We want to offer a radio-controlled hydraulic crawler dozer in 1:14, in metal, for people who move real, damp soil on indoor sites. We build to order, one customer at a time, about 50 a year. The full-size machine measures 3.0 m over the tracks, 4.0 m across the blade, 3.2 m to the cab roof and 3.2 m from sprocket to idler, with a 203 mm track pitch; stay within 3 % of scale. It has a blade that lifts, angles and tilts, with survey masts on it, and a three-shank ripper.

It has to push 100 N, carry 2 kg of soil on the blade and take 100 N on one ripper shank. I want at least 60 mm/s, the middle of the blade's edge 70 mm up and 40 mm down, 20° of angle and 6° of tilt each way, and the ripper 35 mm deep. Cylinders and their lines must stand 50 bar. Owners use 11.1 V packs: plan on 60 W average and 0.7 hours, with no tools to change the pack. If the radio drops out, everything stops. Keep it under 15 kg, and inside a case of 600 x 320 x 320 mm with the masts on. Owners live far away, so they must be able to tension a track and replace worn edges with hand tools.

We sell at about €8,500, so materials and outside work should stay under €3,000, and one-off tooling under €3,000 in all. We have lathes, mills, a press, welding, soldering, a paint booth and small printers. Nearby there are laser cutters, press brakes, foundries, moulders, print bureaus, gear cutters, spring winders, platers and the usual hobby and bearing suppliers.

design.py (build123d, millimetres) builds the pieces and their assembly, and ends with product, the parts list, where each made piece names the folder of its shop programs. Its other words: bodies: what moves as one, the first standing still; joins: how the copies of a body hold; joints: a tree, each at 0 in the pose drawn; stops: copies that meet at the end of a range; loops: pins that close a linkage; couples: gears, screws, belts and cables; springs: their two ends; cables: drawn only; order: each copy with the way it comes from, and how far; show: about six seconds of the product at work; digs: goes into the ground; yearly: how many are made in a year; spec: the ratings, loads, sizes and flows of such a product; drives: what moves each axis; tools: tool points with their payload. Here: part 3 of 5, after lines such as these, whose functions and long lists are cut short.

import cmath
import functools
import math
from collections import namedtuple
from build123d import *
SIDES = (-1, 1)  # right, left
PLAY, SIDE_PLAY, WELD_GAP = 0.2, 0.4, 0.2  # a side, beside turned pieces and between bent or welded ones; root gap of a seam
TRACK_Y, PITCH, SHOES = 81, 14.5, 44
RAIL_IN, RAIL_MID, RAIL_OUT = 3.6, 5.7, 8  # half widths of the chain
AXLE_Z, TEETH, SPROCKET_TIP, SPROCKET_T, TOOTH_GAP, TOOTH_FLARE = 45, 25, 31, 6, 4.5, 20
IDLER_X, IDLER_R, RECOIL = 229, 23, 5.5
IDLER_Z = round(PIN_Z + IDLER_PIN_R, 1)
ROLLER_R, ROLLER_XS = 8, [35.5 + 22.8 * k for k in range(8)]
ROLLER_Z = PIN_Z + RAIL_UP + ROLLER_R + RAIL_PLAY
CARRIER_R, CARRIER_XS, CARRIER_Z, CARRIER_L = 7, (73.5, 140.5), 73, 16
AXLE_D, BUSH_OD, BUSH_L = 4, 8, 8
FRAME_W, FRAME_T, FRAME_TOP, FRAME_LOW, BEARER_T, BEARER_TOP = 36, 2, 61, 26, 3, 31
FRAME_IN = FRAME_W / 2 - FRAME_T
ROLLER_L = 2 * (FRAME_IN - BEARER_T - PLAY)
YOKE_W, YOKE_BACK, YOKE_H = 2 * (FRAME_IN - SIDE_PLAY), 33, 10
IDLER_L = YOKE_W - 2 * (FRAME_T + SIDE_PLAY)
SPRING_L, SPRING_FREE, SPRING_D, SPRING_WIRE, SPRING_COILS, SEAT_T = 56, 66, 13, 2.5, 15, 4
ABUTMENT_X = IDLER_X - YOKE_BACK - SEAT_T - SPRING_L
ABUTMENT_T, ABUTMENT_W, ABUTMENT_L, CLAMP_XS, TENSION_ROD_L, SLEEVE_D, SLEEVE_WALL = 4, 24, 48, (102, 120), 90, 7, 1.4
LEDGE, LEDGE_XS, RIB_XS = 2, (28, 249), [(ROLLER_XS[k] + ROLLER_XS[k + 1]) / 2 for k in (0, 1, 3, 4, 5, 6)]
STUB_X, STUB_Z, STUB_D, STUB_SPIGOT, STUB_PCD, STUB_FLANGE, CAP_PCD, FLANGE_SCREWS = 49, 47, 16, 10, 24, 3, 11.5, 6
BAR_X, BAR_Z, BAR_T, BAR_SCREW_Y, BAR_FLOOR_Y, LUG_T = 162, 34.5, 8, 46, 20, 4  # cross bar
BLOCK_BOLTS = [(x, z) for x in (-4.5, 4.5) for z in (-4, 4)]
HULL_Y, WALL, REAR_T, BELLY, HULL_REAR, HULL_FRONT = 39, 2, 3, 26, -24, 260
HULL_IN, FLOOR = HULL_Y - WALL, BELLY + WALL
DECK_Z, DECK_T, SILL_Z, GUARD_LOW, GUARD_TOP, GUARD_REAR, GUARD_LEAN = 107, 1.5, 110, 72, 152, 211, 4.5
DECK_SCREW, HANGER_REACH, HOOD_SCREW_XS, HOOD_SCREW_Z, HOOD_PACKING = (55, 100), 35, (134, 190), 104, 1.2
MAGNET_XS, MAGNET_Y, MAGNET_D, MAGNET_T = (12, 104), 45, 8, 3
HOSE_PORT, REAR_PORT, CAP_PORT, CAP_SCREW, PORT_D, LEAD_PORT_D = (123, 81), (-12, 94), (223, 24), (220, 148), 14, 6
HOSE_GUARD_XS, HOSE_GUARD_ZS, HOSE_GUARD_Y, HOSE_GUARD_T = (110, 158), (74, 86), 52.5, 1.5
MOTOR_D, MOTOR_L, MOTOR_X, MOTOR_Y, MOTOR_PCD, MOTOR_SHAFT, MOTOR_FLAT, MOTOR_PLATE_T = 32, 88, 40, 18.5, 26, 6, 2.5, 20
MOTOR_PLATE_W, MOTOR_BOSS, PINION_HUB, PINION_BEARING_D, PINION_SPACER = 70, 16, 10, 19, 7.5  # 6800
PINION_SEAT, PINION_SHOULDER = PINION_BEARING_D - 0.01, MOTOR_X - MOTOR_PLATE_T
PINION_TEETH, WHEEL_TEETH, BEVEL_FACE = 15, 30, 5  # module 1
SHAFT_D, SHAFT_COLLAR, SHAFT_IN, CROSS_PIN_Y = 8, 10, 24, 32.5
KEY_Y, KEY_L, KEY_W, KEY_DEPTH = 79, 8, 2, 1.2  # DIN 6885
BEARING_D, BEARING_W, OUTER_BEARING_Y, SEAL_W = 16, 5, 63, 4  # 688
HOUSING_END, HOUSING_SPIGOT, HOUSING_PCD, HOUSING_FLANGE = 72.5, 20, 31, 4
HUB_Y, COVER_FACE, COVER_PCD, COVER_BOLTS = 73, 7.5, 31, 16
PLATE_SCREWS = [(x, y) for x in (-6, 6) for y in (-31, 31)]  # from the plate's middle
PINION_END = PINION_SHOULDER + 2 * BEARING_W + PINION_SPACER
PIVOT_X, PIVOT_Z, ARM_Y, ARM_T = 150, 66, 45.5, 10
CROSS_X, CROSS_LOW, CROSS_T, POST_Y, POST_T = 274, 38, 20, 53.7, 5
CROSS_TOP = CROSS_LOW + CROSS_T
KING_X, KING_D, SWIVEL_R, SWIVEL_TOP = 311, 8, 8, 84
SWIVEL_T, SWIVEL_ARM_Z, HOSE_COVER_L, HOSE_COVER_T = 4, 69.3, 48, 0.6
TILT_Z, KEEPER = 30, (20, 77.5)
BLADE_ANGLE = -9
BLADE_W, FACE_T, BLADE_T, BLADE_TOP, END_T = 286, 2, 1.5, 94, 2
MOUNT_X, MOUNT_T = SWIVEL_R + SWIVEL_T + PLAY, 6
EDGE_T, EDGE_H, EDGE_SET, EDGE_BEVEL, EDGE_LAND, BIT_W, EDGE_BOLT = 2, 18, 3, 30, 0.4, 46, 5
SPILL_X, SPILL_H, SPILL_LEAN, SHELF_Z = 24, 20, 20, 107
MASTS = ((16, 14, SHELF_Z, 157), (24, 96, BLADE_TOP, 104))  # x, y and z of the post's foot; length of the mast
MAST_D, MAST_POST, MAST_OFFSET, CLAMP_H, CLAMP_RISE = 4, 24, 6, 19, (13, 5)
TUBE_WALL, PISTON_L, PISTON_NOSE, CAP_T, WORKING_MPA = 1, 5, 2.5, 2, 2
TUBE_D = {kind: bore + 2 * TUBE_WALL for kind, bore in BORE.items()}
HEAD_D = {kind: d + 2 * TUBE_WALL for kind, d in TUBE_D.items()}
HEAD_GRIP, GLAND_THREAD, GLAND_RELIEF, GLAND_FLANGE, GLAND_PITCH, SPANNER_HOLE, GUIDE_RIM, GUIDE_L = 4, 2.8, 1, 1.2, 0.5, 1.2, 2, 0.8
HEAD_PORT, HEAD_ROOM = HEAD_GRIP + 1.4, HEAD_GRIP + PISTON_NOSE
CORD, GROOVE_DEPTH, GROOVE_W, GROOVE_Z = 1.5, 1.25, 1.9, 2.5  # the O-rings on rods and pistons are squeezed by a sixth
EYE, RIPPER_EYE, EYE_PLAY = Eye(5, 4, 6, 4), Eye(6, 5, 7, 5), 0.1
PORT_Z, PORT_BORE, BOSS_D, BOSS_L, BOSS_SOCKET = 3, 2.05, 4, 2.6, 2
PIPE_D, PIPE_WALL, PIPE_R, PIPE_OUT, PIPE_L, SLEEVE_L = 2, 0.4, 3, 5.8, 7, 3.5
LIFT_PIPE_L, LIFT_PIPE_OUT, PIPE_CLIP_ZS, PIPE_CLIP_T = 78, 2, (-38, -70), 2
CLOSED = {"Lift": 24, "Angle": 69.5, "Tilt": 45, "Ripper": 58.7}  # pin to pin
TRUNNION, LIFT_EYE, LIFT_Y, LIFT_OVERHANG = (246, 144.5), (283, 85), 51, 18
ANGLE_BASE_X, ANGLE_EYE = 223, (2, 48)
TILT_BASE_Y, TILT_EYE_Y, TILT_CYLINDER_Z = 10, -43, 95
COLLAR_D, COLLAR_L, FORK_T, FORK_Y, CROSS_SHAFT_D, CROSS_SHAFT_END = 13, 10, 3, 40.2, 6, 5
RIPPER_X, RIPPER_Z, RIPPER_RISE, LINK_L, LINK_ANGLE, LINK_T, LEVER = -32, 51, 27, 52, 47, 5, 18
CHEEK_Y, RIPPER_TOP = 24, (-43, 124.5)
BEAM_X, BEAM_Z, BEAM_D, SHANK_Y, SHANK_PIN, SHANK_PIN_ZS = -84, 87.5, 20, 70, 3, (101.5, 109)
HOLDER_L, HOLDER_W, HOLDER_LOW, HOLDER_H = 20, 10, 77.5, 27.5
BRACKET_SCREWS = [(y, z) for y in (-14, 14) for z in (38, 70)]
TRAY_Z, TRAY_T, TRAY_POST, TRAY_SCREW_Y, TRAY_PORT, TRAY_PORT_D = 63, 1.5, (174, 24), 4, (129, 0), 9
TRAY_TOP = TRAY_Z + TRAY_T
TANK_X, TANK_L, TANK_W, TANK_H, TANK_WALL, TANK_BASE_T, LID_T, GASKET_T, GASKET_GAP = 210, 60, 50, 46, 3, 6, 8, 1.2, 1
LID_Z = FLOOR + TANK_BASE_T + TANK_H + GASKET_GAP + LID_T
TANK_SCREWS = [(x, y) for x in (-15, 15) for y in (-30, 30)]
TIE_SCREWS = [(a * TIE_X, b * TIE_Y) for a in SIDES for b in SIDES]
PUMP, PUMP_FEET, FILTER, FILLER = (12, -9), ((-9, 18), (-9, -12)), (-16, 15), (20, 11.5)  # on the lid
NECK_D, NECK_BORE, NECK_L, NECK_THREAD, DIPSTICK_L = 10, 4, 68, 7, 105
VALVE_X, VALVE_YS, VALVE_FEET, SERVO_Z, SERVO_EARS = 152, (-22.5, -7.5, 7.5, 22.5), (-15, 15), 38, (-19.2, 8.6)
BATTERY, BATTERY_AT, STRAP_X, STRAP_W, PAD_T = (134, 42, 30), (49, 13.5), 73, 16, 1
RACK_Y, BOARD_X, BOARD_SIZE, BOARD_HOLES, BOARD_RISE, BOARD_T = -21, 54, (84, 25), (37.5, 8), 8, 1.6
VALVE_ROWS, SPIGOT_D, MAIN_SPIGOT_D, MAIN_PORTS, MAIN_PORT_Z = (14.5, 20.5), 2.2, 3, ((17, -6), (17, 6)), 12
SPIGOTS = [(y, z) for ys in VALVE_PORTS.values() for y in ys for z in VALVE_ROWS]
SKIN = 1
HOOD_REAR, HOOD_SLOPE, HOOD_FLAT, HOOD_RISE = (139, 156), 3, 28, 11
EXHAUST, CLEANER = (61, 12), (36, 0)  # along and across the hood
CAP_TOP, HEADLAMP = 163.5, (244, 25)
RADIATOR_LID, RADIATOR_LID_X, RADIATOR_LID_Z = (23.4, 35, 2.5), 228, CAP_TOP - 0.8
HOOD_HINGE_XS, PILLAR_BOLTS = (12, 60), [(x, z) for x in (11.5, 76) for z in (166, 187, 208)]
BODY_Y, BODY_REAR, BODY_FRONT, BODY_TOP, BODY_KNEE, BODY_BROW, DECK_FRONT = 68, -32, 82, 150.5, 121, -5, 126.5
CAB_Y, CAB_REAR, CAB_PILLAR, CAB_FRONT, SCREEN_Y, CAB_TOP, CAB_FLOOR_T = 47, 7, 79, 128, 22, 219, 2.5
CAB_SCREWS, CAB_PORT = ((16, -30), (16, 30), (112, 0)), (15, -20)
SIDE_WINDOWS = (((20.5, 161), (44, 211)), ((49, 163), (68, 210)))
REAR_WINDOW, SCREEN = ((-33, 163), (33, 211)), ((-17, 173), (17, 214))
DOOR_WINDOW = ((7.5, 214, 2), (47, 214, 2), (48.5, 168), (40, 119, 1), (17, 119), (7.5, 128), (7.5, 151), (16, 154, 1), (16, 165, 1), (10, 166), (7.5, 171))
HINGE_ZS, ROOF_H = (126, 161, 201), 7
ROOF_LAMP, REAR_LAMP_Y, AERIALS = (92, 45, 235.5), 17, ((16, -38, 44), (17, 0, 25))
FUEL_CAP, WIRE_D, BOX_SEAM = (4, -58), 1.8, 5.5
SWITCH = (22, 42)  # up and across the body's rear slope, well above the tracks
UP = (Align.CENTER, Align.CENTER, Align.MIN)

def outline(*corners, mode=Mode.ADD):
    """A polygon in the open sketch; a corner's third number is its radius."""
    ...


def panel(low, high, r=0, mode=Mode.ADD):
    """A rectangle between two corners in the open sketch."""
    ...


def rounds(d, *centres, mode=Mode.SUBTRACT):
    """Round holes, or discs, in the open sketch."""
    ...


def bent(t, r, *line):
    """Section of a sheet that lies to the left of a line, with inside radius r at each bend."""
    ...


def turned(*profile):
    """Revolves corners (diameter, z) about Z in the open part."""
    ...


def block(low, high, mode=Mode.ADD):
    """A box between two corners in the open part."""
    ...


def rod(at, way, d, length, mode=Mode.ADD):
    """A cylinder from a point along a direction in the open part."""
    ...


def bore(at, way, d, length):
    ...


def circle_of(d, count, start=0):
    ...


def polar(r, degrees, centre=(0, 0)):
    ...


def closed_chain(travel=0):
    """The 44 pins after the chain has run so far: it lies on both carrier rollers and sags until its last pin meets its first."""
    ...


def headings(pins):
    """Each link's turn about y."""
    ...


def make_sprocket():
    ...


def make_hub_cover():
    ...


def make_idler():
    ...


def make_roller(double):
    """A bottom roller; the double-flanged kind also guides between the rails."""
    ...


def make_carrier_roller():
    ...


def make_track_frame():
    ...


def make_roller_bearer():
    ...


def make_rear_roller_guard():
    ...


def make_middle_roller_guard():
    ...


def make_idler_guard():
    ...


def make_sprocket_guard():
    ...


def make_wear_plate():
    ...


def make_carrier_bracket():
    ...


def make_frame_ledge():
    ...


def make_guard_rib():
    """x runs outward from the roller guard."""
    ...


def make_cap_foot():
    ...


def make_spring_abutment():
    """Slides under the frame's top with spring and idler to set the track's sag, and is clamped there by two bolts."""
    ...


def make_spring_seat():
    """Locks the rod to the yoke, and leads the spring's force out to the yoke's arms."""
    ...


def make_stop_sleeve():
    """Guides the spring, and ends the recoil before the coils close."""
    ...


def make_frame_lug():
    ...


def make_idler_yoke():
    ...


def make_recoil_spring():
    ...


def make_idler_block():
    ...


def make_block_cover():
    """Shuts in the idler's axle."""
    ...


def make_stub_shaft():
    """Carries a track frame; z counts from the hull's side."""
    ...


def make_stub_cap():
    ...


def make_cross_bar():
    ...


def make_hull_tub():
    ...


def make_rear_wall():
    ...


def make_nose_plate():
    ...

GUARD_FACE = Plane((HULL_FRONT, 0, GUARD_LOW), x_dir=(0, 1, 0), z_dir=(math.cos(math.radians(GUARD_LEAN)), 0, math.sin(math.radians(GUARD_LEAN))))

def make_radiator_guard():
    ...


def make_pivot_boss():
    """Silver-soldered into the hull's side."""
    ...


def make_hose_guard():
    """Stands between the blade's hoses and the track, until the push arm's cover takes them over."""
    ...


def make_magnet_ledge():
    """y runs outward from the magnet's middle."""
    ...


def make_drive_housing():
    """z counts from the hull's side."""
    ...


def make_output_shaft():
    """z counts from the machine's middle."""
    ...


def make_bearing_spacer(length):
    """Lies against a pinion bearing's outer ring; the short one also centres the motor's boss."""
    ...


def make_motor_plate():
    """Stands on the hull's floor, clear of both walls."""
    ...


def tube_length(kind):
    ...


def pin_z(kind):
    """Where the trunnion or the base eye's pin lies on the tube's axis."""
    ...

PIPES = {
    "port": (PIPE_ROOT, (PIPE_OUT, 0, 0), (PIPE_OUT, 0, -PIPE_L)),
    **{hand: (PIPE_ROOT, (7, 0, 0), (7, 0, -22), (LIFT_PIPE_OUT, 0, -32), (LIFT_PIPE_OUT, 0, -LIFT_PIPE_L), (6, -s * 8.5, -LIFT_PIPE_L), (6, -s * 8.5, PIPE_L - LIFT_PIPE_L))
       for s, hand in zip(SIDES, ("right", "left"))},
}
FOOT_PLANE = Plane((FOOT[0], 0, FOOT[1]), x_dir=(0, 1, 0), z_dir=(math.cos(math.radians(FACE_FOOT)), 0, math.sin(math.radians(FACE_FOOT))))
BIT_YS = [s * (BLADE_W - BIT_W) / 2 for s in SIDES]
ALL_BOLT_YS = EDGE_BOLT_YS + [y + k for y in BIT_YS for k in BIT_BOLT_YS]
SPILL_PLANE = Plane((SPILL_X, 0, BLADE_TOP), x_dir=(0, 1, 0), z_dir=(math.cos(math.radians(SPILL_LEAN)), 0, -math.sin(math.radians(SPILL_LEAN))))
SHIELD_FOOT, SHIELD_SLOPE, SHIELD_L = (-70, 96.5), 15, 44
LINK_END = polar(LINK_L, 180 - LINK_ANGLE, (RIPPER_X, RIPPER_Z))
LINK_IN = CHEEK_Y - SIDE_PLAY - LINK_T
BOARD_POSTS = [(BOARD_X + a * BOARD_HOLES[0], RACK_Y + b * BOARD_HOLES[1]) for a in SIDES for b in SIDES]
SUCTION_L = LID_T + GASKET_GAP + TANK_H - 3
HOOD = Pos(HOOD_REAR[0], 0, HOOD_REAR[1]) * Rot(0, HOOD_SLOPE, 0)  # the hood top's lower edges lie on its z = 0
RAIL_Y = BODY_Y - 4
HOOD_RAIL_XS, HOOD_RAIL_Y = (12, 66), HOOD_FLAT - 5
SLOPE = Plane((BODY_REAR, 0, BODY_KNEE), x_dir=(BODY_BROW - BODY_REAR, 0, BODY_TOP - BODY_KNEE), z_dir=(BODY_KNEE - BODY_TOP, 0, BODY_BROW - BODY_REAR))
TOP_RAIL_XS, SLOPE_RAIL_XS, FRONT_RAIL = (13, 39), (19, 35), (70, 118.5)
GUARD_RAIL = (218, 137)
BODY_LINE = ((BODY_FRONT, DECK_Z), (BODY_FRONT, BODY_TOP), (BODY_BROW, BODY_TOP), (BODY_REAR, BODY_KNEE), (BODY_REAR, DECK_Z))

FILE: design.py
def make_body_top():
    """Tank and side boxes, bent from one strip that forks round the cab."""
    with BuildPart() as top:
        with BuildSketch(Plane.XZ):
            bent(SKIN, 2, *BODY_LINE)
        extrude(amount=BODY_Y - SKIN, both=True)
        block((CAB_REAR - 0.3, -CAB_Y - 0.3, DECK_Z), (BODY_FRONT, CAB_Y + 0.3, BODY_TOP), Mode.SUBTRACT)
        block((BODY_FRONT - 4, -CAB_Y - 1.8, DECK_Z), (BODY_FRONT, CAB_Y + 1.8, BODY_TOP), Mode.SUBTRACT)  # clears the doors' hinges
        with BuildSketch(Plane.XY.offset(BODY_TOP)):
            rounds(WIRE_D + 0.1, *[(x, s * RAIL_Y) for x in TOP_RAIL_XS for s in SIDES], mode=Mode.ADD)
            rounds(4.1, FUEL_CAP, mode=Mode.ADD)
        extrude(amount=-SKIN, mode=Mode.SUBTRACT)
        with BuildSketch(SLOPE):
            rounds(WIRE_D + 0.1, *[(x, s * RAIL_Y) for x in SLOPE_RAIL_XS for s in SIDES], mode=Mode.ADD)
            rounds(6.2, SWITCH, mode=Mode.ADD)
        extrude(amount=-SKIN, mode=Mode.SUBTRACT)
    return top.part


def make_body_side():
    with BuildPart() as side:
        with BuildSketch():
            outline(BODY_LINE[0], *[(*c, 2 + SKIN) for c in BODY_LINE[1:-1]], BODY_LINE[-1])
        extrude(amount=SKIN / 2, both=True)
    return side.part


def make_box_door():
    with BuildPart() as door:
        with BuildSketch():
            panel((BOX_SEAM, DECK_Z + 1), (BODY_FRONT - 1.5, BODY_TOP - 1), 2)
        extrude(amount=0.25, both=True)
    return door.part


def make_hinge():
    with BuildPart() as hinge:
        Cylinder(1.25, 6, align=UP)
    return hinge.part


def make_fuel_cap():
    with BuildPart() as cap:
        turned((0, -2), (4, -2), (4, 0), (7, 0), (7, 3.5), (9, 3.5), (9, 7), (8, 7.5), (0, 7.5))
    return cap.part


DOOR_WAY = Vector(CAB_FRONT - SKIN - CAB_PILLAR, CAB_Y - SCREEN_Y).normalized()
CAB_PLAN = ((CAB_REAR, -CAB_Y), (CAB_PILLAR, -CAB_Y), (CAB_FRONT - SKIN, -SCREEN_Y))


def door_plane(s, out=0):
    """x forward along the door, y up, `out` outside the cab's wall."""
    outward = Vector(DOOR_WAY.Y, s * DOOR_WAY.X)
    return Plane(Vector(CAB_PILLAR, s * CAB_Y) + outward * out, x_dir=(DOOR_WAY.X, -s * DOOR_WAY.Y, 0), z_dir=outward * -s)


def make_right_cab_wall():
    with BuildPart() as wall:
        with BuildSketch(Plane.XY.offset(DECK_Z)):
            bent(SKIN, 2, (CAB_REAR, 10 - CAB_Y), *CAB_PLAN)
        extrude(amount=CAB_TOP - DECK_Z)
        with BuildSketch(Plane.XZ.offset(CAB_Y)):
            panel(SIDE_WINDOWS[0][0], (SIDE_WINDOWS[1][1][0], SIDE_WINDOWS[0][1][1]), 3)
        extrude(amount=-SKIN, mode=Mode.SUBTRACT)
        with BuildSketch(door_plane(-1)):
            outline(*DOOR_WINDOW[:6])
        extrude(amount=-SKIN, mode=Mode.SUBTRACT)
    return wall.part


def make_left_cab_wall():
    with BuildPart() as wall:
        add(mirror(make_right_cab_wall(), Plane.XZ, mode=Mode.PRIVATE))
    return wall.part


def make_cab_end(half, window):
    """The cab's back, or the frame of its windscreen."""
    with BuildPart() as wall:
        with BuildSketch():
            panel((-half, DECK_Z), (half, CAB_TOP))
            panel(*window, 2.5, Mode.SUBTRACT)
        extrude(amount=SKIN)
    return wall.part


def make_cab_back():
    return make_cab_end(CAB_Y - 10, REAR_WINDOW)


def make_cab_front():
    return make_cab_end(SCREEN_Y, SCREEN)


def cab_inside(gap):
    """Corners of the cab's plan, so far inside its walls."""
    d = SKIN + gap
    pillar, front = CAB_PILLAR - d * DOOR_WAY.Y / (1 + DOOR_WAY.X), CAB_FRONT - d
    half = [(CAB_REAR + d, d - CAB_Y, 2), (pillar, d - CAB_Y, 2), (front, d - CAB_Y + (front - pillar) * DOOR_WAY.Y / DOOR_WAY.X)]
    return [*half, *[(c[0], -c[1], *c[2:]) for c in reversed(half)]]


def make_cab_floor():
    with BuildPart() as floor:
        with BuildSketch():
            outline(*cab_inside(0.05))
            rounds(2, *CAB_SCREWS)
            rounds(LEAD_PORT_D + 3.5, CAB_PORT)  # clears the grommet
        extrude(amount=CAB_FLOOR_T)
    return floor.part


def make_window_frame():
    with BuildPart() as frame:
        with BuildSketch():
            panel((17, 157), (72, 214.5), 5)
            for window in SIDE_WINDOWS:
                panel(*window, 3, Mode.SUBTRACT)
        extrude(amount=0.4, both=True)
    return frame.part


def make_door():
    with BuildPart() as door:
        with BuildSketch():
            outline((3.5, 217, 3), (51.5, 217, 3), (52.5, 167), (43.5, 114, 2), (3.5, 114, 2))
            outline(*DOOR_WINDOW, mode=Mode.SUBTRACT)
            panel((9, 157), (13.5, 162), 1, Mode.SUBTRACT)  # recess of the latch
        extrude(amount=SKIN / 2, both=True)
    return door.part


def make_pane(low, high):
    """Glazing that laps its opening by 2 all round."""
    with BuildPart() as pane:
        with BuildSketch():
            panel((low[0] - 2, low[1] - 2), (high[0] + 2, high[1] + 2), 2)
        extrude(amount=SKIN / 2, both=True)
    return pane.part


def make_side_pane():
    return make_pane(SIDE_WINDOWS[0][0], (SIDE_WINDOWS[1][1][0], SIDE_WINDOWS[0][1][1]))


def make_door_pane():
    return make_pane((7.5, 119), (48.5, 213.5))


def make_rear_pane():
    return make_pane(*REAR_WINDOW)


def make_windscreen():
    return make_pane(SCREEN[0], (SCREEN[1][0], SCREEN[1][1] - 0.5))


def make_wiper():
    with BuildPart() as wiper:
        with BuildSketch():
            outline((-10, 218), (-7, 218), (11, 200), (13.5, 204), (15, 203.5), (14, 182), (12.5, 182), (10.5, 197), (-10, 215))
        extrude(amount=0.8)
    return wiper.part


def make_door_wiper():
    with BuildPart() as wiper:
        with BuildSketch():
            outline((13, 216.8), (16, 216.8), (15, 212), (15, 174), (14, 174), (14, 212))
        extrude(amount=0.4, both=True)
    return wiper.part


def make_roof():
    x, y, z = ROOF_LAMP
    plan = lambda grow, nose: [(CAB_REAR - grow, -CAB_Y - grow, 2), (CAB_PILLAR + 2, -CAB_Y - grow, 2), (nose, -SCREEN_Y - grow + (CAB_FRONT - nose) * 0.1, 2)]
    whole = lambda half: [*half, *[(c[0], -c[1], c[2]) for c in reversed(half)]]
    top = CAB_TOP + ROOF_H
    with BuildPart() as roof:
        for level, grow, nose in ((CAB_TOP, 1, CAB_FRONT + 2), (CAB_TOP + 3.5, 1, CAB_FRONT + 2), (top, 0.3, CAB_FRONT - 7)):
            with BuildSketch(Plane.XY.offset(level)):
                outline(*whole(plan(grow, nose)))
        loft(ruled=True)
        with BuildSketch(Plane.XY.offset(CAB_TOP)):  # spigot
            outline(*cab_inside(0.25))
        extrude(amount=-2.5)
        with BuildSketch(Plane.XY.offset(top - 2)):
            outline(*cab_inside(2.25)[:2], (CAB_FRONT - 10, -20), (CAB_FRONT - 10, 20), *cab_inside(2.25)[4:])
        extrude(amount=-ROOF_H - 1, mode=Mode.SUBTRACT)
        for s in SIDES:
            with BuildSketch(Plane.XY.offset(CAB_TOP - 4)):  # door catch
                outline((54, s * (CAB_Y + 1)), (57, s * (CAB_Y + 5)), (70, s * (CAB_Y + 5)), (73, s * (CAB_Y + 1)))
            extrude(amount=8.5)
            block((54, s * CAB_Y, CAB_TOP), (73, s * (CAB_Y + 2), CAB_TOP + 4.5))
            bore((65, s * (CAB_Y + 5), CAB_TOP), (0, -s, 0), 3, 2)
            for lug in (CAB_REAR + 9, CAB_PILLAR - 1):  # lifting lugs
                rod((lug, s * (CAB_Y - 1), CAB_TOP + 4), (0, s, 0), 7, 3.5)
                bore((lug, s * (CAB_Y + 2.5), CAB_TOP + 4), (0, -s, 0), 2.5, 2)
            with BuildSketch(Plane.YZ.offset(x)):  # lamp arm
                outline((s * (y - 18), top - 1), (s * (y - 18), top + 1.5), (s * (y - 8), top + 1.5), (s * (y - 2.5), top + 6), (s * (y - 2.5), z), (s * (y + 2.5), z), (s * (y + 2.5), top + 4), (s * (y - 6.5), top - 1))
            extrude(amount=2.5, both=True)
            bore((x, s * (y - 13), top + 2), (0, 0, -1), 2, 5)
            for bolt in (24, 44, 64):
                rod((bolt, s * (CAB_Y - 12), top), (0, 0, 1), 2, 0.7)
        for ax, ay, _ in AERIALS:
            rod((ax, ay, top), (0, 0, 1), 4, 1.5)
            bore((ax, ay, top + 1.5), (0, 0, -1), 1.2, ROOF_H)
    return roof.part


def make_work_lamp():
    with BuildPart() as lamp:
        with BuildSketch(Plane.XZ):
            outline((-6, 0), (4, 0), (4, 9, 0.8), (-6, 8, 2.5))
        extrude(amount=4.5, both=True)
        block((1, -3.5, 1.2), (4, 3.5, 7.8), Mode.SUBTRACT)
        bore((-6, 0, 4.5), (1, 0, 0), 4, 8)  # LED 3
    return lamp.part


def make_rear_lamp():
    with BuildPart() as lamp:
        with BuildSketch(Plane.XZ):
            outline((-5, 0), (5, 0), (4, 5, 3), (-5, 6, 0.8))
        extrude(amount=4.5, both=True)
        block((-5, -3.3, 1.2), (-4, 3.3, 4.5), Mode.SUBTRACT)
    return lamp.part


def make_aerial(k):
    with BuildPart() as aerial:
        Cylinder(0.5, AERIALS[k][2], align=UP)
    return aerial.part


SEAT_X, SEAT_H = 42, 30


def make_seat():
    with BuildPart() as seat:
        with BuildSketch(Plane.XZ):
            outline((-13, 0), (13, 0), (13, SEAT_H - 8), (19, SEAT_H - 7, 2), (19, SEAT_H, 3), (-13, SEAT_H), (-19, SEAT_H + 46, 3), (-26, SEAT_H + 45, 3), (-20, SEAT_H - 8, 3), (-13, SEAT_H - 8))
        extrude(amount=16, both=True)
        block((-10, -13, 0), (10, 13, SEAT_H - 4), Mode.SUBTRACT)
        for s in SIDES:  # side consoles with their levers
            with BuildSketch(Plane.XZ.offset(-s * 22)):
                outline((-18, 0), (22, 0), (30, SEAT_H + 6, 2), (28, SEAT_H + 13, 2), (-18, SEAT_H + 13, 3))
            extrude(amount=6, both=True)
            block((-15, s * 18, 0), (19, s * 26, SEAT_H + 9), Mode.SUBTRACT)
            rod((24, s * 24, SEAT_H + 12), (0, 0, 1), 2.5, 9)
            with Locations((24, s * 24, SEAT_H + 22)):
                Sphere(2.5)
    return seat.part


def make_console():
    with BuildPart() as console:
        with BuildSketch(Plane.XZ):
            outline((0, 0), (0, 62, 2), (-7, 63, 2), (-13, 50, 3), (-8, 36, 5), (-9, 0))
        extrude(amount=11, both=True)
        with BuildSketch(Plane.XZ):  # pedals
            outline((-8, 0), (-8, 9), (-17, 2), (-17, 0))
        extrude(amount=9, both=True)
        block((-20, -2, 0), (-9, 2, 10), Mode.SUBTRACT)
    return console.part


def make_driver():
    """Sits with the origin on the seat's cushion."""

    def limb(a, b, thick, thin):
        with Locations(Plane(a, z_dir=Vector(b) - Vector(a)).location):
            Cone(thick / 2, thin / 2, (Vector(b) - Vector(a)).length, align=UP)
        with Locations(b):
            Sphere(thin / 2 + 0.3)

    with BuildPart() as driver:
        for x, z, deep, wide in ((-3, 0, 8.5, 12.5), (-4, 14, 8, 11.5), (-6, 29, 8, 13.5), (-6, 37, 4.5, 10)):
            with BuildSketch(Plane.XY.offset(z)):
                with Locations((x, 0)):
                    Ellipse(deep, wide)
        loft(ruled=True)
        limb((-6, 0, 35), (-4, 0, 48), 7, 6)
        with Locations((-4, 0, 48)):
            Sphere(7.5)
        rod((0, 0, 51), (0, 0, 1), 13, 1.2)  # peak of the cap
        for s in SIDES:
            limb((-2, s * 6, 6.5), (32, s * 8, 7.5), 11.5, 9.5)
            limb((32, s * 8, 7.5), (44, s * 7.5, -21), 9.3, 7.5)
            block((39, s * 4.2, -SEAT_H + 2), (56, s * 10.8, -SEAT_H + 9))
            limb((-6, s * 10, 32), (1, s * 17, 19), 7.5, 6.5)
            limb((1, s * 17, 19), (19, s * 18, 19), 6.3, 5)
    return driver.part


# ---------------------------------------------------------------- where the copies lie


def aimed(at, z, x=None):
    return Plane(at, x_dir=x, z_dir=z).location


def upright(y, x=0, z=0):
    """A plate drawn in x and z, with its middle at y."""
    return aimed((x, y, z), (0, -1, 0), (1, 0, 0))


def crosswise(x, y=0, z=0):
    """A plate drawn in y and z, with its z = 0 at x."""
    return aimed((x, y, z), (1, 0, 0), (0, 1, 0))


def outward(s, x, y, z):
    """On side s, with z pointing away from the middle."""
    return aimed((x, s * y, z), (0, s, 0), (1, 0, 0))


def pair(y, x=0, z=0):
    return [upright(s * y, x, z) for s in SIDES]


def each_side(y, *spots):
    return [outward(s, x, y, z) for s in SIDES for x, z in spots]


def on(places, *offsets):
    return [p * (o if isinstance(o, Location) else Pos(*o)) for p in places for o in offsets]


FLIP = Rot(180, 0, 0)
PINS = closed_chain()
LINKS = [Pos(pin.real, 0, pin.imag) * Rot(0, heading, 0) for pin, heading in zip(PINS, headings(PINS))]
SEATED = SHOES - 3  # the link that the sprocket has last taken up
sprocket_angle = lambda pins: math.degrees(cmath.phase(pins[SEATED] - complex(0, AXLE_Z))) % 360
SPROCKET_TURN = sprocket_angle(PINS)
AXLES = [aimed((0, 0, AXLE_Z), (0, s, 0), (polar(1, SPROCKET_TURN)[0], 0, polar(1, SPROCKET_TURN)[1])) for s in SIDES]
SWIVEL = Pos(KING_X, 0, 0) * Rot(0, 0, BLADE_ANGLE)
FRAME_OUT = TRACK_Y + FRAME_W / 2
AT = {}

AT["Track shoe"] = [Pos(0, s * TRACK_Y, 0) * link for s in SIDES for link in LINKS]
AT["Track pin"] = on(AT["Track shoe"], upright(RAIL_OUT, PITCH))
AT["Track frame"] = [Pos(0, s * TRACK_Y, 0) for s in SIDES]
AT["Roller bearer"] = on(AT["Track frame"], *pair(FRAME_IN - BEARER_T / 2))
AT["Rear roller guard"] = AT["Middle roller guard"] = AT["Idler guard"] = pair(FRAME_OUT - FRAME_T / 2)
AT["Sprocket guard"] = AT["Wear plate"] = pair(FRAME_OUT + 0.75)
AT["Carrier bracket"] = [upright(s * (TRACK_Y - CARRIER_L / 2 - PLAY / 2 - 2), x, CARRIER_Z) for s in SIDES for x in CARRIER_XS]
AT["Carrier roller"] = each_side(TRACK_Y, *[(x, CARRIER_Z) for x in CARRIER_XS])
AT["Carrier axle"] = on(AT["Carrier roller"], (0, 0, -CARRIER_L / 2 - PLAY / 2))
AT["Double roller"] = each_side(TRACK_Y, *[(x, ROLLER_Z) for x in ROLLER_XS[::2]])
AT["Single roller"] = each_side(TRACK_Y, *[(x, ROLLER_Z) for x in ROLLER_XS[1::2]])
AT["Idler"] = each_side(TRACK_Y, (IDLER_X, IDLER_Z))
WHEELS = ("Double roller", "Single roller", "Carrier roller", "Idler")
WHEEL_LS = (ROLLER_L, ROLLER_L, CARRIER_L, IDLER_L)
AT["Roller bush"] = [bush for name, length in zip(WHEELS, WHEEL_LS) for bush in on(AT[name], (0, 0, -length / 2), (0, 0, length / 2 - BUSH_L))]
AT["Roller axle"] = on(AT["Double roller"] + AT["Single roller"], (0, 0, -FRAME_IN))
AT["Idler axle"] = on(AT["Idler"], (0, 0, -19))
AT["Idler yoke"] = on(AT["Track frame"], (IDLER_X, 0, IDLER_Z))
AT["Idler block"] = pair(FRAME_OUT + 1.6, IDLER_X, IDLER_Z)
AT["Block cover"] = each_side(FRAME_OUT + 3.1, (IDLER_X, IDLER_Z))
AT["Block bolt"] = on(AT["Block cover"], *[(x, y, SKIN) for x, y in BLOCK_BOLTS])
tensioner = lambda x: [crosswise(x, s * TRACK_Y, IDLER_Z) for s in SIDES]
AT["Tension rod"] = tensioner(IDLER_X - YOKE_BACK + FRAME_T + 4)
AT["Tension nut"] = tensioner(IDLER_X - YOKE_BACK + FRAME_T)
AT["Stop nut"] = on(tensioner(ABUTMENT_X - ABUTMENT_T), FLIP)
AT["Spring seat"], AT["Stop sleeve"], AT["Recoil spring"] = (tensioner(ABUTMENT_X + x) for x in (SPRING_L, RECOIL, 0))
AT["Spring abutment"] = AT["Track frame"]
AT["Clamp washer"] = on(AT["Track frame"], *[(x, 0, FRAME_TOP) for x in CLAMP_XS])
AT["Clamp bolt"] = on(AT["Clamp washer"], (0, 0, 0.8))
AT["Frame ledge"] = [crosswise(LEDGE_XS[0], s * (FRAME_OUT + LEDGE / 2), FRAME_LOW + LEDGE / 2) for s in SIDES]
AT["Guard rib"] = [aimed((x, s * FRAME_OUT, 0), (s, 0, 0), (0, s, 0)) for s in SIDES for x in RIB_XS]
AT["Cap foot"] = pair(FRAME_OUT + 0.75, STUB_X, STUB_Z)
AT["Frame lug"] = [Pos(BAR_X, s * BAR_SCREW_Y, BAR_Z + BAR_T) * Rot(0, 0, 90 - 90 * s) for s in SIDES]
AT["Cross bar"] = [Pos(BAR_X, 0, BAR_Z)]
AT["Bar spacer"] = [Pos(BAR_X, s * BAR_FLOOR_Y, FLOOR) for s in SIDES]
AT["Bar screw"] = [Pos(BAR_X, s * BAR_FLOOR_Y, BELLY) * FLIP for s in SIDES]
AT["Lug screw"] = [Pos(BAR_X, s * BAR_SCREW_Y, BAR_Z) * FLIP for s in SIDES]
AT["Stub shaft"] = each_side(HULL_Y, (STUB_X, STUB_Z))
AT["Stub screw"] = on(AT["Stub shaft"], *[(x, y, STUB_FLANGE) for x, y in circle_of(STUB_PCD, FLANGE_SCREWS)])
AT["Stub cap"] = each_side(FRAME_OUT, (STUB_X, STUB_Z))
AT["Cap bolt"] = on(AT["Stub cap"], *[(x, y, 2) for x, y in circle_of(CAP_PCD, 6)])

AT["Hull tub"] = AT["Nose plate"] = AT["Radiator guard"] = AT["Guard cap"] = AT["Ripper bracket"] = [Pos()]
AT["Rear wall"] = [crosswise(HULL_REAR)]
AT["Pivot boss"] = each_side(HULL_Y, (PIVOT_X, PIVOT_Z))
AT["Hose guard"] = [Pos(0, 0, sum(HOSE_GUARD_ZS) / 2) * Rot(90 - 90 * s, 0, 0) for s in SIDES]
AT["Magnet ledge"] = AT["Body magnet"] = [Pos(x, s * MAGNET_Y, DECK_Z - DECK_T - MAGNET_T) * Rot(0, 0, 90 - 90 * s) for s in SIDES for x in MAGNET_XS]
AT["Drive housing"] = each_side(HULL_Y, (0, AXLE_Z))
AT["Housing screw"] = on(AT["Drive housing"], *[(x, y, HOUSING_FLANGE) for x, y in circle_of(HOUSING_PCD, FLANGE_SCREWS)])
AT["Output shaft"] = AXLES
AT["Bearing inner"] = AT["Bearing outer"] = on(AXLES, (0, 0, HULL_IN), (0, 0, OUTER_BEARING_Y))
AT["Shaft seal"] = on(AXLES, (0, 0, HOUSING_END - SEAL_W))
AT["Sprocket"] = on(AXLES, (0, 0, TRACK_Y))
AT["Sprocket key"] = on(AXLES, aimed((SHAFT_D / 2 - KEY_DEPTH, 0, KEY_Y), (1, 0, 0), (0, 0, 1)))
AT["Hub cover"] = on(AXLES, (0, 0, TRACK_Y + SPROCKET_T / 2))
AT["Hub screw"] = on(AT["Hub cover"], (0, 0, 5))

AT["Hub bolt"] = on(AT["Hub cover"], *[(x, y, COVER_FACE) for x, y in circle_of(COVER_PCD, COVER_BOLTS)])
AT["Bevel wheel"] = on(AXLES, (0, 0, MOTOR_Y))
AT["Cross pin"] = on(AXLES, aimed((8, 0, CROSS_PIN_Y), (1, 0, 0), (0, 0, 1)))  # its slot lies in the line of the load
# A pinion's tooth stands in the wheel's gap.
PINIONS = [aimed((0, s * MOTOR_Y, AXLE_Z), (1, 0, 0), (0, s, 0)) * Rot(0, 0, (180 + s * WHEEL_TEETH * SPROCKET_TURN) / PINION_TEETH % (360 / PINION_TEETH) - s * 96) for s in SIDES]
AT["Bevel pinion"] = PINIONS
AT["Pinion bearing inner"] = AT["Pinion bearing outer"] = on(PINIONS, (0, 0, PINION_SHOULDER), (0, 0, PINION_END - BEARING_W))
AT["Bearing spacer"], AT["Motor ring"] = on(PINIONS, (0, 0, PINION_SHOULDER + BEARING_W)), on(PINIONS, (0, 0, PINION_END))
AT["Gearmotor shaft"] = on(PINIONS, Pos(0, 0, MOTOR_X) * FLIP)
AT["Gearmotor"] = [aimed((MOTOR_X, s * MOTOR_Y, AXLE_Z), (-1, 0, 0), (0, 0, 1)) for s in SIDES]
AT["Motor screw"] = on(AT["Gearmotor"], *[(x, y, MOTOR_PLATE_T) for x, y in circle_of(MOTOR_PCD, 4, 45)])
AT["Motor plate"] = [crosswise(MOTOR_X - MOTOR_PLATE_T / 2)]
AT["Plate screw"] = [Pos(MOTOR_X - MOTOR_PLATE_T / 2 + x, y, BELLY) * FLIP for x, y in PLATE_SCREWS]

AT["Push arm"] = pair(ARM_Y)
AT["Pivot screw"] = each_side(ARM_Y - ARM_T / 2 - SIDE_PLAY, (PIVOT_X, PIVOT_Z))
AT["Cross member"] = [Pos(KING_X, 0, CROSS_LOW) * Rot(0, 0, -90)]
AT["Lift post"] = pair(POST_Y + POST_T / 2)
AT["Post plate"] = on(pair(POST_Y + POST_T + SKIN / 2, LIFT_EYE[0] + 4, CROSS_LOW + 13), Rot(0, 0, 25))
ARM_FALL = math.degrees(math.atan2(PIVOT_Z + 9 - SWIVEL_ARM_Z, ANGLE_BASE_X - 8 - PIVOT_X + 9))
AT["Hose cover"] = [Pos(PIVOT_X - 9, s * ARM_Y, PIVOT_Z + 9) * Rot(0, ARM_FALL, 0) * Pos(9, 0, 0) for s in SIDES]
AT["Kingpin"] = [Pos(KING_X, 0, CROSS_TOP)]
AT["Swivel tube"] = [SWIVEL * Pos(0, 0, CROSS_TOP)]
AT["Swivel plate"] = [SWIVEL * crosswise(SWIVEL_R)]
AT["Swivel arm"] = [SWIVEL * Pos(0, 0, SWIVEL_ARM_Z) * Rot(0, 0, -90)]
rearward = lambda x, y, z: SWIVEL * aimed((x, y, z), (-1, 0, 0))
AT["Tilt pin"] = [rearward(MOUNT_X, 0, TILT_Z)]
AT["Keeper screw"] = [rearward(MOUNT_X, s * KEEPER[0], KEEPER[1]) for s in SIDES]
AT["Tilt boss"] = [rearward(MOUNT_X, TILT_EYE_Y, TILT_CYLINDER_Z)]
AT["Blade face"] = AT["Blade back"] = [SWIVEL]
AT["Blade end"] = on([SWIVEL], *pair((BLADE_W - END_T) / 2))
AT["Blade mount"] = [SWIVEL * crosswise(MOUNT_X)]
AT["Cutting edge"] = [SWIVEL * FOOT_PLANE.location * Pos(0, -EDGE_SET, 0)]
AT["End bit"] = on(AT["Cutting edge"], *[(y, 0, 0) for y in BIT_YS])
AT["Edge screw"] = on(AT["Cutting edge"], *[(y, -EDGE_BOLT, EDGE_T) for y in ALL_BOLT_YS])
AT["Spill plate"] = [SWIVEL * SPILL_PLANE.location]
AT["Cylinder shield"] = [SWIVEL * Pos(0, *SHIELD_FOOT) * Rot(SHIELD_SLOPE, 0, 0)]
AT["Mast shelf"] = [SWIVEL * Pos(0, 0, SHELF_Z)]
AT["Lifting eye"] = [SWIVEL * upright(5, 14, SHELF_Z)]
AT["Mast post"] = [SWIVEL * Pos(x, y, z) for x, y, z, _ in MASTS]
AT["Mast clamp"] = [p * Pos(0, 0, rise) for p, rise in zip(AT["Mast post"], CLAMP_RISE)]
AT["Long mast"], AT["Short mast"] = ([p * Pos(MAST_OFFSET, 0, 2)] for p in AT["Mast clamp"])
AT["Mast disc"] = [p * Pos(MAST_OFFSET, 0, 2 + mast[3]) for p, mast in zip(AT["Mast clamp"], MASTS)]

LEVER_END = polar(LEVER, 180 - LINK_ANGLE, (RIPPER_X, RIPPER_Z))
link_at = lambda y, rise: upright(y, RIPPER_X, RIPPER_Z + rise) * Rot(0, 0, 180 - LINK_ANGLE)
AT["Bracket screw"] = [aimed((HULL_REAR - WALL, y, z), (-1, 0, 0)) for y, z in BRACKET_SCREWS]
AT["Ripper cheek"] = AT["Beam plate"] = pair(CHEEK_Y + LINK_T / 2)
AT["Lower link"] = [link_at(s * (LINK_IN + LINK_T / 2), 0) for s in SIDES]
AT["Upper link"] = [link_at(s * (LINK_IN + LINK_T / 2), RIPPER_RISE) for s in SIDES]
AT["Link web"] = [link_at(0, 0) * Rot(90, 0, 0)]
AT["Link screw"] = each_side(LINK_IN + LINK_T, *[(x, z + rise) for rise in (0, RIPPER_RISE) for x, z in ((RIPPER_X, RIPPER_Z), LINK_END)])
AT["Lever pin"], AT["Cheek pin"] = [upright(22.5, *LEVER_END)], [upright(27.5, *RIPPER_TOP)]
AT["Lever spacer"], AT["Cheek spacer"] = each_side(RIPPER_EYE.thick / 2 + PLAY, LEVER_END), each_side(RIPPER_EYE.thick / 2 + PLAY, RIPPER_TOP)
AT["Beam tube"] = each_side(HOLDER_W / 2, (BEAM_X, BEAM_Z))
AT["Beam cap"] = each_side(SHANK_Y + HOLDER_W / 2, (BEAM_X, BEAM_Z))
AT["Shank holder"] = [Pos(BEAM_X, k * SHANK_Y, HOLDER_LOW) for k in (-1, 0, 1)]
AT["Shank"] = [upright(k * SHANK_Y, BEAM_X) for k in (-1, 0, 1)]
AT["Shank pin"] = [upright(k * SHANK_Y - HOLDER_W / 2, BEAM_X, SHANK_PIN_ZS[0]) for k in (-1, 0, 1)]
AT["Shank clip"] = on(AT["Shank pin"], Pos(0, 0, -10.92) * Rot(0, 0, -90))

# Cylinders: kind, base pin, rod pin, axis of the pins, and the ways that the base's and the head's port turn from the tube's x.
on_swivel = lambda *p: (SWIVEL * Pos(*p)).position
FORWARD = on_swivel(1, 0, 0) - on_swivel(0, 0, 0)
EYE_Z, TILT_X = SWIVEL_ARM_Z + EYE.thick / 2 + SIDE_PLAY, SWIVEL_R - EYE.thick / 2 - SIDE_PLAY
CYLINDERS = [
    *[("Lift", Vector(TRUNNION[0], s * LIFT_Y, TRUNNION[1]), Vector(LIFT_EYE[0], s * LIFT_Y, LIFT_EYE[1]), Vector(0, 1, 0), 90 + 90 * s, -90 - 20 * s) for s in SIDES],
    *[("Angle", Vector(ANGLE_BASE_X, s * ARM_Y, EYE_Z), on_swivel(ANGLE_EYE[0], s * ANGLE_EYE[1], EYE_Z), Vector(0, 0, 1), 0, 45 * s) for s in SIDES],
    ("Tilt", on_swivel(TILT_X, TILT_BASE_Y, TILT_CYLINDER_Z), on_swivel(TILT_X, TILT_EYE_Y, TILT_CYLINDER_Z), FORWARD, 180, 180),
    ("Ripper", Vector(RIPPER_TOP[0], 0, RIPPER_TOP[1]), Vector(LEVER_END[0], 0, LEVER_END[1]), Vector(0, 1, 0), 180, 180),
]
# The pieces of a cylinder that go by its bore or its rod
PARTS = {"cap": "Stud cap", "head": "Cylinder head", "gland": "Gland", "guide": "Rod guide", "seal": "Rod seal", "piston": "Piston", "ring": "Piston ring", "rod eye": "Rod eye", "base eye": "Base eye"}
OWN_PARTS = {"Lift": {"cap": "Plain cap"}, "Angle": {}, "Tilt": {part: f"Tilt {part}" for part in ("cap", "head", "gland", "piston", "ring")}, "Ripper": {part: f"Ripper {part}" for part in PARTS}}
PART_NAMES = {kind: PARTS | own | {"tube": f"{kind} tube", "rod": f"{kind} rod"} for kind, own in OWN_PARTS.items()}


def placed(name, place):
    """Adds a copy, and gives its name."""
    AT.setdefault(name, []).append(place)
    return f"{name}-{len(AT[name])}"


OUT, BUILT = [], []
for kind, base, end, axis, base_port, head_port in CYLINDERS:
    tube, out = aimed(base, end - base, axis) * Pos(0, 0, -pin_z(kind)), (end - base).length - CLOSED[kind]
    head, port = tube * Pos(0, 0, tube_length(kind) - HEAD_GRIP) * Rot(0, 0, head_port), tube * Rot(0, 0, base_port)
    gland, piston = head * Pos(0, 0, HEAD_ROOM), tube * Pos(0, 0, CAP_T + out)
    places = {"tube": port, "cap": tube, "head": head, "gland": gland, "guide": gland, "seal": gland * Pos(0, 0, GUIDE_L + GROOVE_W / 2), "piston": piston, "ring": piston * Pos(0, 0, GROOVE_Z + GROOVE_W / 2),
              "rod": piston * Pos(0, 0, 0.5), "rod eye": aimed(end, axis, base - end), **({} if kind == "Lift" else {"base eye": aimed(base, axis, end - base)})}
    long_pipe = "Port pipe" if kind != "Lift" else "Right lift pipe" if base.Y < 0 else "Left lift pipe"
    pipes = [("Port pipe", port * Pos(TUBE_D[kind] / 2, 0, PORT_Z) * (FLIP if kind in ("Lift", "Ripper") else Pos())), (long_pipe, head * Pos(HEAD_D[kind] / 2, 0, HEAD_PORT))]
    built = {part: placed(PART_NAMES[kind][part], place) for part, place in places.items()} | {"bosses": [], "pipes": [], "nipples": []}
    built["clips"] = [placed("Pipe clip", head * Pos(0, 0, HEAD_PORT + z)) for z in PIPE_CLIP_ZS if kind == "Lift"]
    for name, place in pipes:
        *_, before, mouth = (Vector(p) for p in PIPES[name.split()[0].lower()])
        built["bosses"].append(placed("Port boss", place * Rot(0, 90, 0)))
        built["pipes"].append(placed(name, place))
        built["nipples"].append(placed("Hose nipple", place * aimed(mouth - (mouth - before).normalized() * SLEEVE_L, mouth - before)))
    OUT.append(out)
    BUILT.append(built)
AT["Lift fork"] = [aimed(base, end - base, Vector(0, s, 0).cross(end - base)) for s, (_, base, end, *_) in zip(SIDES, CYLINDERS)]
AT["Trunnion collar"] = AT["Lift fork"]
AT["Trunnion screw"] = on(AT["Lift fork"], *[aimed((s * (COLLAR_D / 2 + 0.1 + 3.5), 0, 0), (s, 0, 0)) for s in SIDES])
AT["Cross shaft"] = [upright(0, *TRUNNION)]
AT["Shaft bush"] = each_side(HULL_Y, TRUNNION)
AT["Lift pin"] = each_side(POST_Y + POST_T, LIFT_EYE)
AT["Lift clip"] = on(AT["Lift pin"], (0, 0, -10.92))
AT["Eye screw"] = [Pos(p.X, p.Y, SWIVEL_ARM_Z) for cylinder in CYLINDERS[2:4] for p in cylinder[1:3]] + [rearward(SWIVEL_R, y, TILT_CYLINDER_Z) for y in (TILT_BASE_Y, TILT_EYE_Y)]

AT["Tray"] = [Pos(0, 0, TRAY_Z)]
AT["Tray screw"] = [Pos(MOTOR_X - MOTOR_PLATE_T / 2, s * TRAY_SCREW_Y, TRAY_TOP) for s in SIDES]
AT["Tray post"] = [Pos(TRAY_POST[0], s * TRAY_POST[1], FLOOR) for s in SIDES]
AT["Post screw"] = on(AT["Tray post"], Pos(0, 0, -WALL) * FLIP, (0, 0, TRAY_TOP - FLOOR))
AT["Tank base"], AT["Tank wall"], AT["Tank lid"] = ([Pos(TANK_X, 0, z)] for z in (FLOOR, FLOOR + TANK_BASE_T, LID_Z))
AT["Tank screw"] = [Pos(TANK_X + x, y, BELLY) * FLIP for x, y in TANK_SCREWS]
AT["Tank gasket"] = on(AT["Tank wall"], (0, 0, TANK_H - (GASKET_T - GASKET_GAP) / 2))
AT["Tie screw"] = on(AT["Tank lid"], *TIE_SCREWS)
AT["Pump"], AT["Pump seal"], AT["Sealing ring"] = on(AT["Tank lid"], PUMP), on(AT["Tank lid"], (*PUMP, -0.6)), on(AT["Tank lid"], FILTER)
AT["Return filter"], AT["Filler neck"], AT["Strainer"] = on(AT["Sealing ring"], (0, 0, 1)), on(AT["Tank lid"], FILLER), on(AT["Pump"], (0, 0, -SUCTION_L))
AT["Filler plug"] = on(AT["Filler neck"], (0, 0, NECK_L))
AT["Pump screw"] = on(AT["Pump"], *[(x, y, 3) for x, y in PUMP_FEET])
AT["Valve block"] = [Pos(VALVE_X, 0, TRAY_TOP)]
AT["Lock sleeve"] = on(AT["Valve block"], *[aimed((-9, y, z), (-1, 0, 0)) for y, z in SPIGOTS])
AT["Main lock sleeve"] = on(AT["Valve block"], *[(x, y, MAIN_PORT_Z) for x, y in MAIN_PORTS]) + on(AT["Pump"], (6, 7, 33)) + on(AT["Return filter"], (0, 0, 30))
AT["Valve screw"] = on(AT["Valve block"], *[(13, y, 3) for y in VALVE_FEET])
AT["Valve nut"] = on(AT["Valve screw"], Pos(0, 0, -3 - TRAY_T) * FLIP)
AT["Valve servo"] = on(AT["Valve block"], *[(0, y, SERVO_Z) for y in VALVE_YS])
AT["Servo screw"] = on(AT["Valve servo"], *[(x, 0, 2.5) for x in SERVO_EARS])
AT["Battery pad"], AT["Battery strap"] = [Pos(*BATTERY_AT, TRAY_TOP)], [Pos(STRAP_X, BATTERY_AT[1], TRAY_TOP)]
AT["Battery"] = on(AT["Battery pad"], (0, 0, PAD_T))
AT["Hose grommet"], AT["Rear grommet"] = each_side(HULL_Y, HOSE_PORT), [crosswise(HULL_REAR, *REAR_PORT) * FLIP]
AT["Lead grommet"], AT["Tray grommet"] = [Pos(*CAB_PORT, DECK_Z)], [Pos(*TRAY_PORT, TRAY_TOP)]
AT["Drive controller"] = [Pos(-5, RACK_Y + s * 6, TRAY_TOP) for s in SIDES]
AT["Pump controller"], AT["Receiver"] = [outward(1, 207, -HULL_IN, 56)], [Pos(114, RACK_Y, TRAY_TOP)]
AT["Board post"] = [Pos(x, y, TRAY_TOP) for x, y in BOARD_POSTS]
AT["Power board"] = [Pos(BOARD_X, RACK_Y, TRAY_TOP + BOARD_RISE)]
AT["Board screw"] = on(AT["Board post"], Pos(0, 0, -TRAY_T) * FLIP, (0, 0, BOARD_RISE + BOARD_T))
AT["Speaker"] = [GUARD_FACE.location * Pos(0, 42, 0) * FLIP]
AT["Sound module"] = [upright(HULL_IN, 224, 130)]
AT["Main switch"] = [SLOPE.location * Pos(*SWITCH, -SKIN) * Rot(0, 0, 90)]
AT["Switch nut"] = on(AT["Main switch"], (0, 0, SKIN))

HOOD_TOP = HOOD * Pos(0, 0, HOOD_RISE + 0.75)
AT["Hood top"], AT["Cowl"] = [HOOD], [Pos()]
AT["Hood side"] = pair(HULL_Y - SKIN / 2)
AT["Hood panel"], AT["Hood strip"] = pair(HULL_Y - 1.5 * SKIN), pair(HULL_Y - SKIN - HOOD_PACKING / 2)
AT["Hood tab"] = pair(HULL_Y - SKIN - HOOD_PACKING - WALL / 2)
AT["Hood hinge"] = on([HOOD], *[crosswise(x, s * (HULL_Y + 1.25), -1.5) for s in SIDES for x in HOOD_HINGE_XS])
AT["Hood latch"] = [p for x in (150, 186) for p in pair(HULL_Y + SKIN / 2, x, SILL_Z + 4.5)]
AT["Hood screw"] = each_side(HULL_Y, *[(x, HOOD_SCREW_Z) for x in HOOD_SCREW_XS])
AT["Hood rail"] = on([HOOD_TOP], *[(HOOD_RAIL_XS[0], s * HOOD_RAIL_Y, 0) for s in SIDES])
AT["Exhaust base"], AT["Precleaner"] = on([HOOD_TOP], EXHAUST), on([HOOD_TOP], CLEANER)
AT["Exhaust pipe"] = on(AT["Exhaust base"], (0, 0, 12))
AT["Cap insert"], AT["Cap screw"] = each_side(HULL_IN - 0.2, CAP_SCREW), each_side(HULL_Y, CAP_SCREW)
AT["Radiator lid"] = [Pos(RADIATOR_LID_X, 0, RADIATOR_LID_Z)]
AT["Headlamp"] = [Pos(HEADLAMP[0], s * HEADLAMP[1], CAP_TOP) for s in SIDES]
AT["Grille"], AT["Grille header"] = [GUARD_FACE.location], [GUARD_FACE.location * Pos(0, 0, 0.8)]
AT["Right guard rail"], AT["Left guard rail"] = [upright(-HULL_Y, *GUARD_RAIL)], [outward(1, GUARD_RAIL[0], HULL_Y, GUARD_RAIL[1])]

AT["Deck"] = AT["Body top"] = AT["Right cab wall"] = AT["Left cab wall"] = AT["Roof"] = [Pos()]
AT["Deck hanger"] = pair(HULL_IN - SIDE_PLAY - WALL / 2)
AT["Deck gusset"] = [aimed((DECK_FRONT - DECK_T / 2, 0, 0), (s, 0, 0), (0, s, 0)) for s in SIDES]
AT["Deck screw"] = each_side(HULL_Y, DECK_SCREW)
AT["Step tread"] = [Pos(0, 0, DECK_Z + 0.4) * Rot(90 - 90 * s, 0, 0) for s in SIDES]
AT["Body side"], AT["Box door"] = pair(BODY_Y - SKIN / 2), pair(BODY_Y + 0.25)
AT["Top rail"] = [Pos(TOP_RAIL_XS[0], s * RAIL_Y, BODY_TOP) for s in SIDES]
AT["Slope rail"] = [SLOPE.location * Pos(SLOPE_RAIL_XS[0], s * RAIL_Y, 0) for s in SIDES]
AT["Front rail"] = [Pos(0, s * RAIL_Y, 0) for s in SIDES]
AT["Fuel cap"] = [Pos(*FUEL_CAP, BODY_TOP)]
AT["Cab back"], AT["Cab front"] = [crosswise(CAB_REAR)], [crosswise(CAB_FRONT - SKIN)]
AT["Cab floor"] = [Pos(0, 0, DECK_Z)]
AT["Cab screw"] = [Pos(x, y, DECK_Z - DECK_T) * FLIP for x, y in CAB_SCREWS]
AT["Window frame"], AT["Side pane"] = pair(CAB_Y + 0.4), pair(CAB_Y - 1.5 * SKIN)
AT["Door"], AT["Door pane"] = ([door_plane(s, out).location for s in SIDES] for out in (SKIN / 2, -1.5 * SKIN))
AT["Rear pane"], AT["Windscreen"], AT["Wiper"] = [crosswise(CAB_REAR + 1.5 * SKIN)], [crosswise(CAB_FRONT - 1.5 * SKIN)], [crosswise(CAB_FRONT)]
AT["Door hinge"] = [door_plane(s, 1.25).location * aimed((2.25, z - 3, 0), (0, 1, 0)) for s in SIDES for z in HINGE_ZS]
AT["Box hinge"] = [crosswise(x, s * (BODY_Y - 4), BODY_TOP + 1.25) for s in SIDES for x in (44, 55)]
AT["Cab handle"] = [aimed((CAB_FRONT, s * (SCREEN_Y - 1.5), z), (1, 0, 0), (0, 0, 1)) for s in SIDES for z in (187, 204)]
AT["Door handle"] = [door_plane(s, SKIN).location * aimed((49.8, 197, 0), (0, 0, -s), (0, 1, 0)) for s in SIDES]
AT["Door wiper"] = [door_plane(s, SKIN + 0.4).location for s in SIDES]
AT["Pillar bolt head"] = each_side(CAB_Y, *PILLAR_BOLTS)
AT["Post bolt head"] = each_side(POST_Y + POST_T + SKIN, *[polar(r, 25, (LIFT_EYE[0] + 4, CROSS_LOW + 13)) for r in (-3.2, 3.2)])
AT["Hull bolt head"] = each_side(HULL_Y, (HOOD_SCREW_XS[0], HOOD_SCREW_Z - 13))
AT["Work lamp"] = [Pos(ROOF_LAMP[0], s * ROOF_LAMP[1], ROOF_LAMP[2]) for s in SIDES]
AT["Rear lamp"] = [Pos(CAB_REAR + 3, s * REAR_LAMP_Y, CAB_TOP + ROOF_H) for s in SIDES]
AT["LED"] = on(AT["Work lamp"], crosswise(-1.5, 0, 4.5)) + on(AT["Headlamp"], crosswise(1.5, 0, 6.5))
AT["Long aerial"], AT["Short aerial"] = ([Pos(x, y, CAB_TOP + ROOF_H - 2)] for x, y, _ in AERIALS)
AT["Seat"], AT["Console"] = [Pos(SEAT_X, 0, DECK_Z + CAB_FLOOR_T)], [Pos(CAB_FRONT - 4, 0, DECK_Z + CAB_FLOOR_T)]
AT["Driver"] = on(AT["Seat"], (0, 0, SEAT_H))


def copies(name, piece):
    return [place * piece for place in AT[name]]


if __name__ == "__main__":
    assembly = Compound(children=[
        *copies("Hull tub", make_hull_tub()),  # Hull tub
        *copies("Rear wall", make_rear_wall()),  # Rear wall
        *copies("Nose plate", make_nose_plate()),  # Nose plate
        *copies("Radiator guard", make_radiator_guard()),  # Radiator guard
        *copies("Pivot boss", make_pivot_boss()),  # Pivot boss
        *copies("Hose guard", make_hose_guard()),  # Hose guard
        *copies("Magnet ledge", make_magnet_ledge()),  # Magnet ledge
        *copies("Drive housing", make_drive_housing()),  # Drive housing
        *copies("Output shaft", make_output_shaft()),  # Output shaft
        *copies("Sprocket", make_sprocket()),  # Sprocket
        *copies("Hub cover", make_hub_cover()),  # Hub cover
        *copies("Motor plate", make_motor_plate()),  # Motor plate
        *copies("Bearing spacer", make_bearing_spacer(PINION_SPACER)),  # Bearing spacer
        *copies("Motor ring", make_bearing_spacer(MOTOR_X - PINION_END)),  # Motor ring
        *copies("Stub shaft", make_stub_shaft()),  # Stub shaft
        *copies("Stub cap", make_stub_cap()),  # Stub cap
        *copies("Cross bar", make_cross_bar()),  # Cross bar
        *copies("Track frame", make_track_frame()),  # Track frame
        *copies("Roller bearer", make_roller_bearer()),  # Roller bearer
        *copies("Rear roller guard", make_rear_roller_guard()),  # Rear roller guard
        *copies("Middle roller guard", make_middle_roller_guard()),  # Middle roller guard
        *copies("Idler guard", make_idler_guard()),  # Idler guard
        *copies("Sprocket guard", make_sprocket_guard()),  # Sprocket guard
        *copies("Wear plate", make_wear_plate()),  # Wear plate
        *copies("Frame ledge", make_frame_ledge()),  # Frame ledge
        *copies("Guard rib", make_guard_rib()),  # Guard rib
        *copies("Cap foot", make_cap_foot()),  # Cap foot
        *copies("Carrier bracket", make_carrier_bracket()),  # Carrier bracket
        *copies("Spring abutment", make_spring_abutment()),  # Spring abutment
        *copies("Spring seat", make_spring_seat()),  # Spring seat
        *copies("Stop sleeve", make_stop_sleeve()),  # Stop sleeve
        *copies("Frame lug", make_frame_lug()),  # Frame lug
        *copies("Double roller", make_roller(True)),  # Double roller
        *copies("Single roller", make_roller(False)),  # Single roller
        *copies("Carrier roller", make_carrier_roller()),  # Carrier roller
        *copies("Idler", make_idler()),  # Idler
        *copies("Idler yoke", make_idler_yoke()),  # Idler yoke
        *copies("Idler block", make_idler_block()),  # Idler block
        *copies("Block cover", make_block_cover()),  # Block cover
        *copies("Recoil spring", make_recoil_spring()),  # Recoil spring
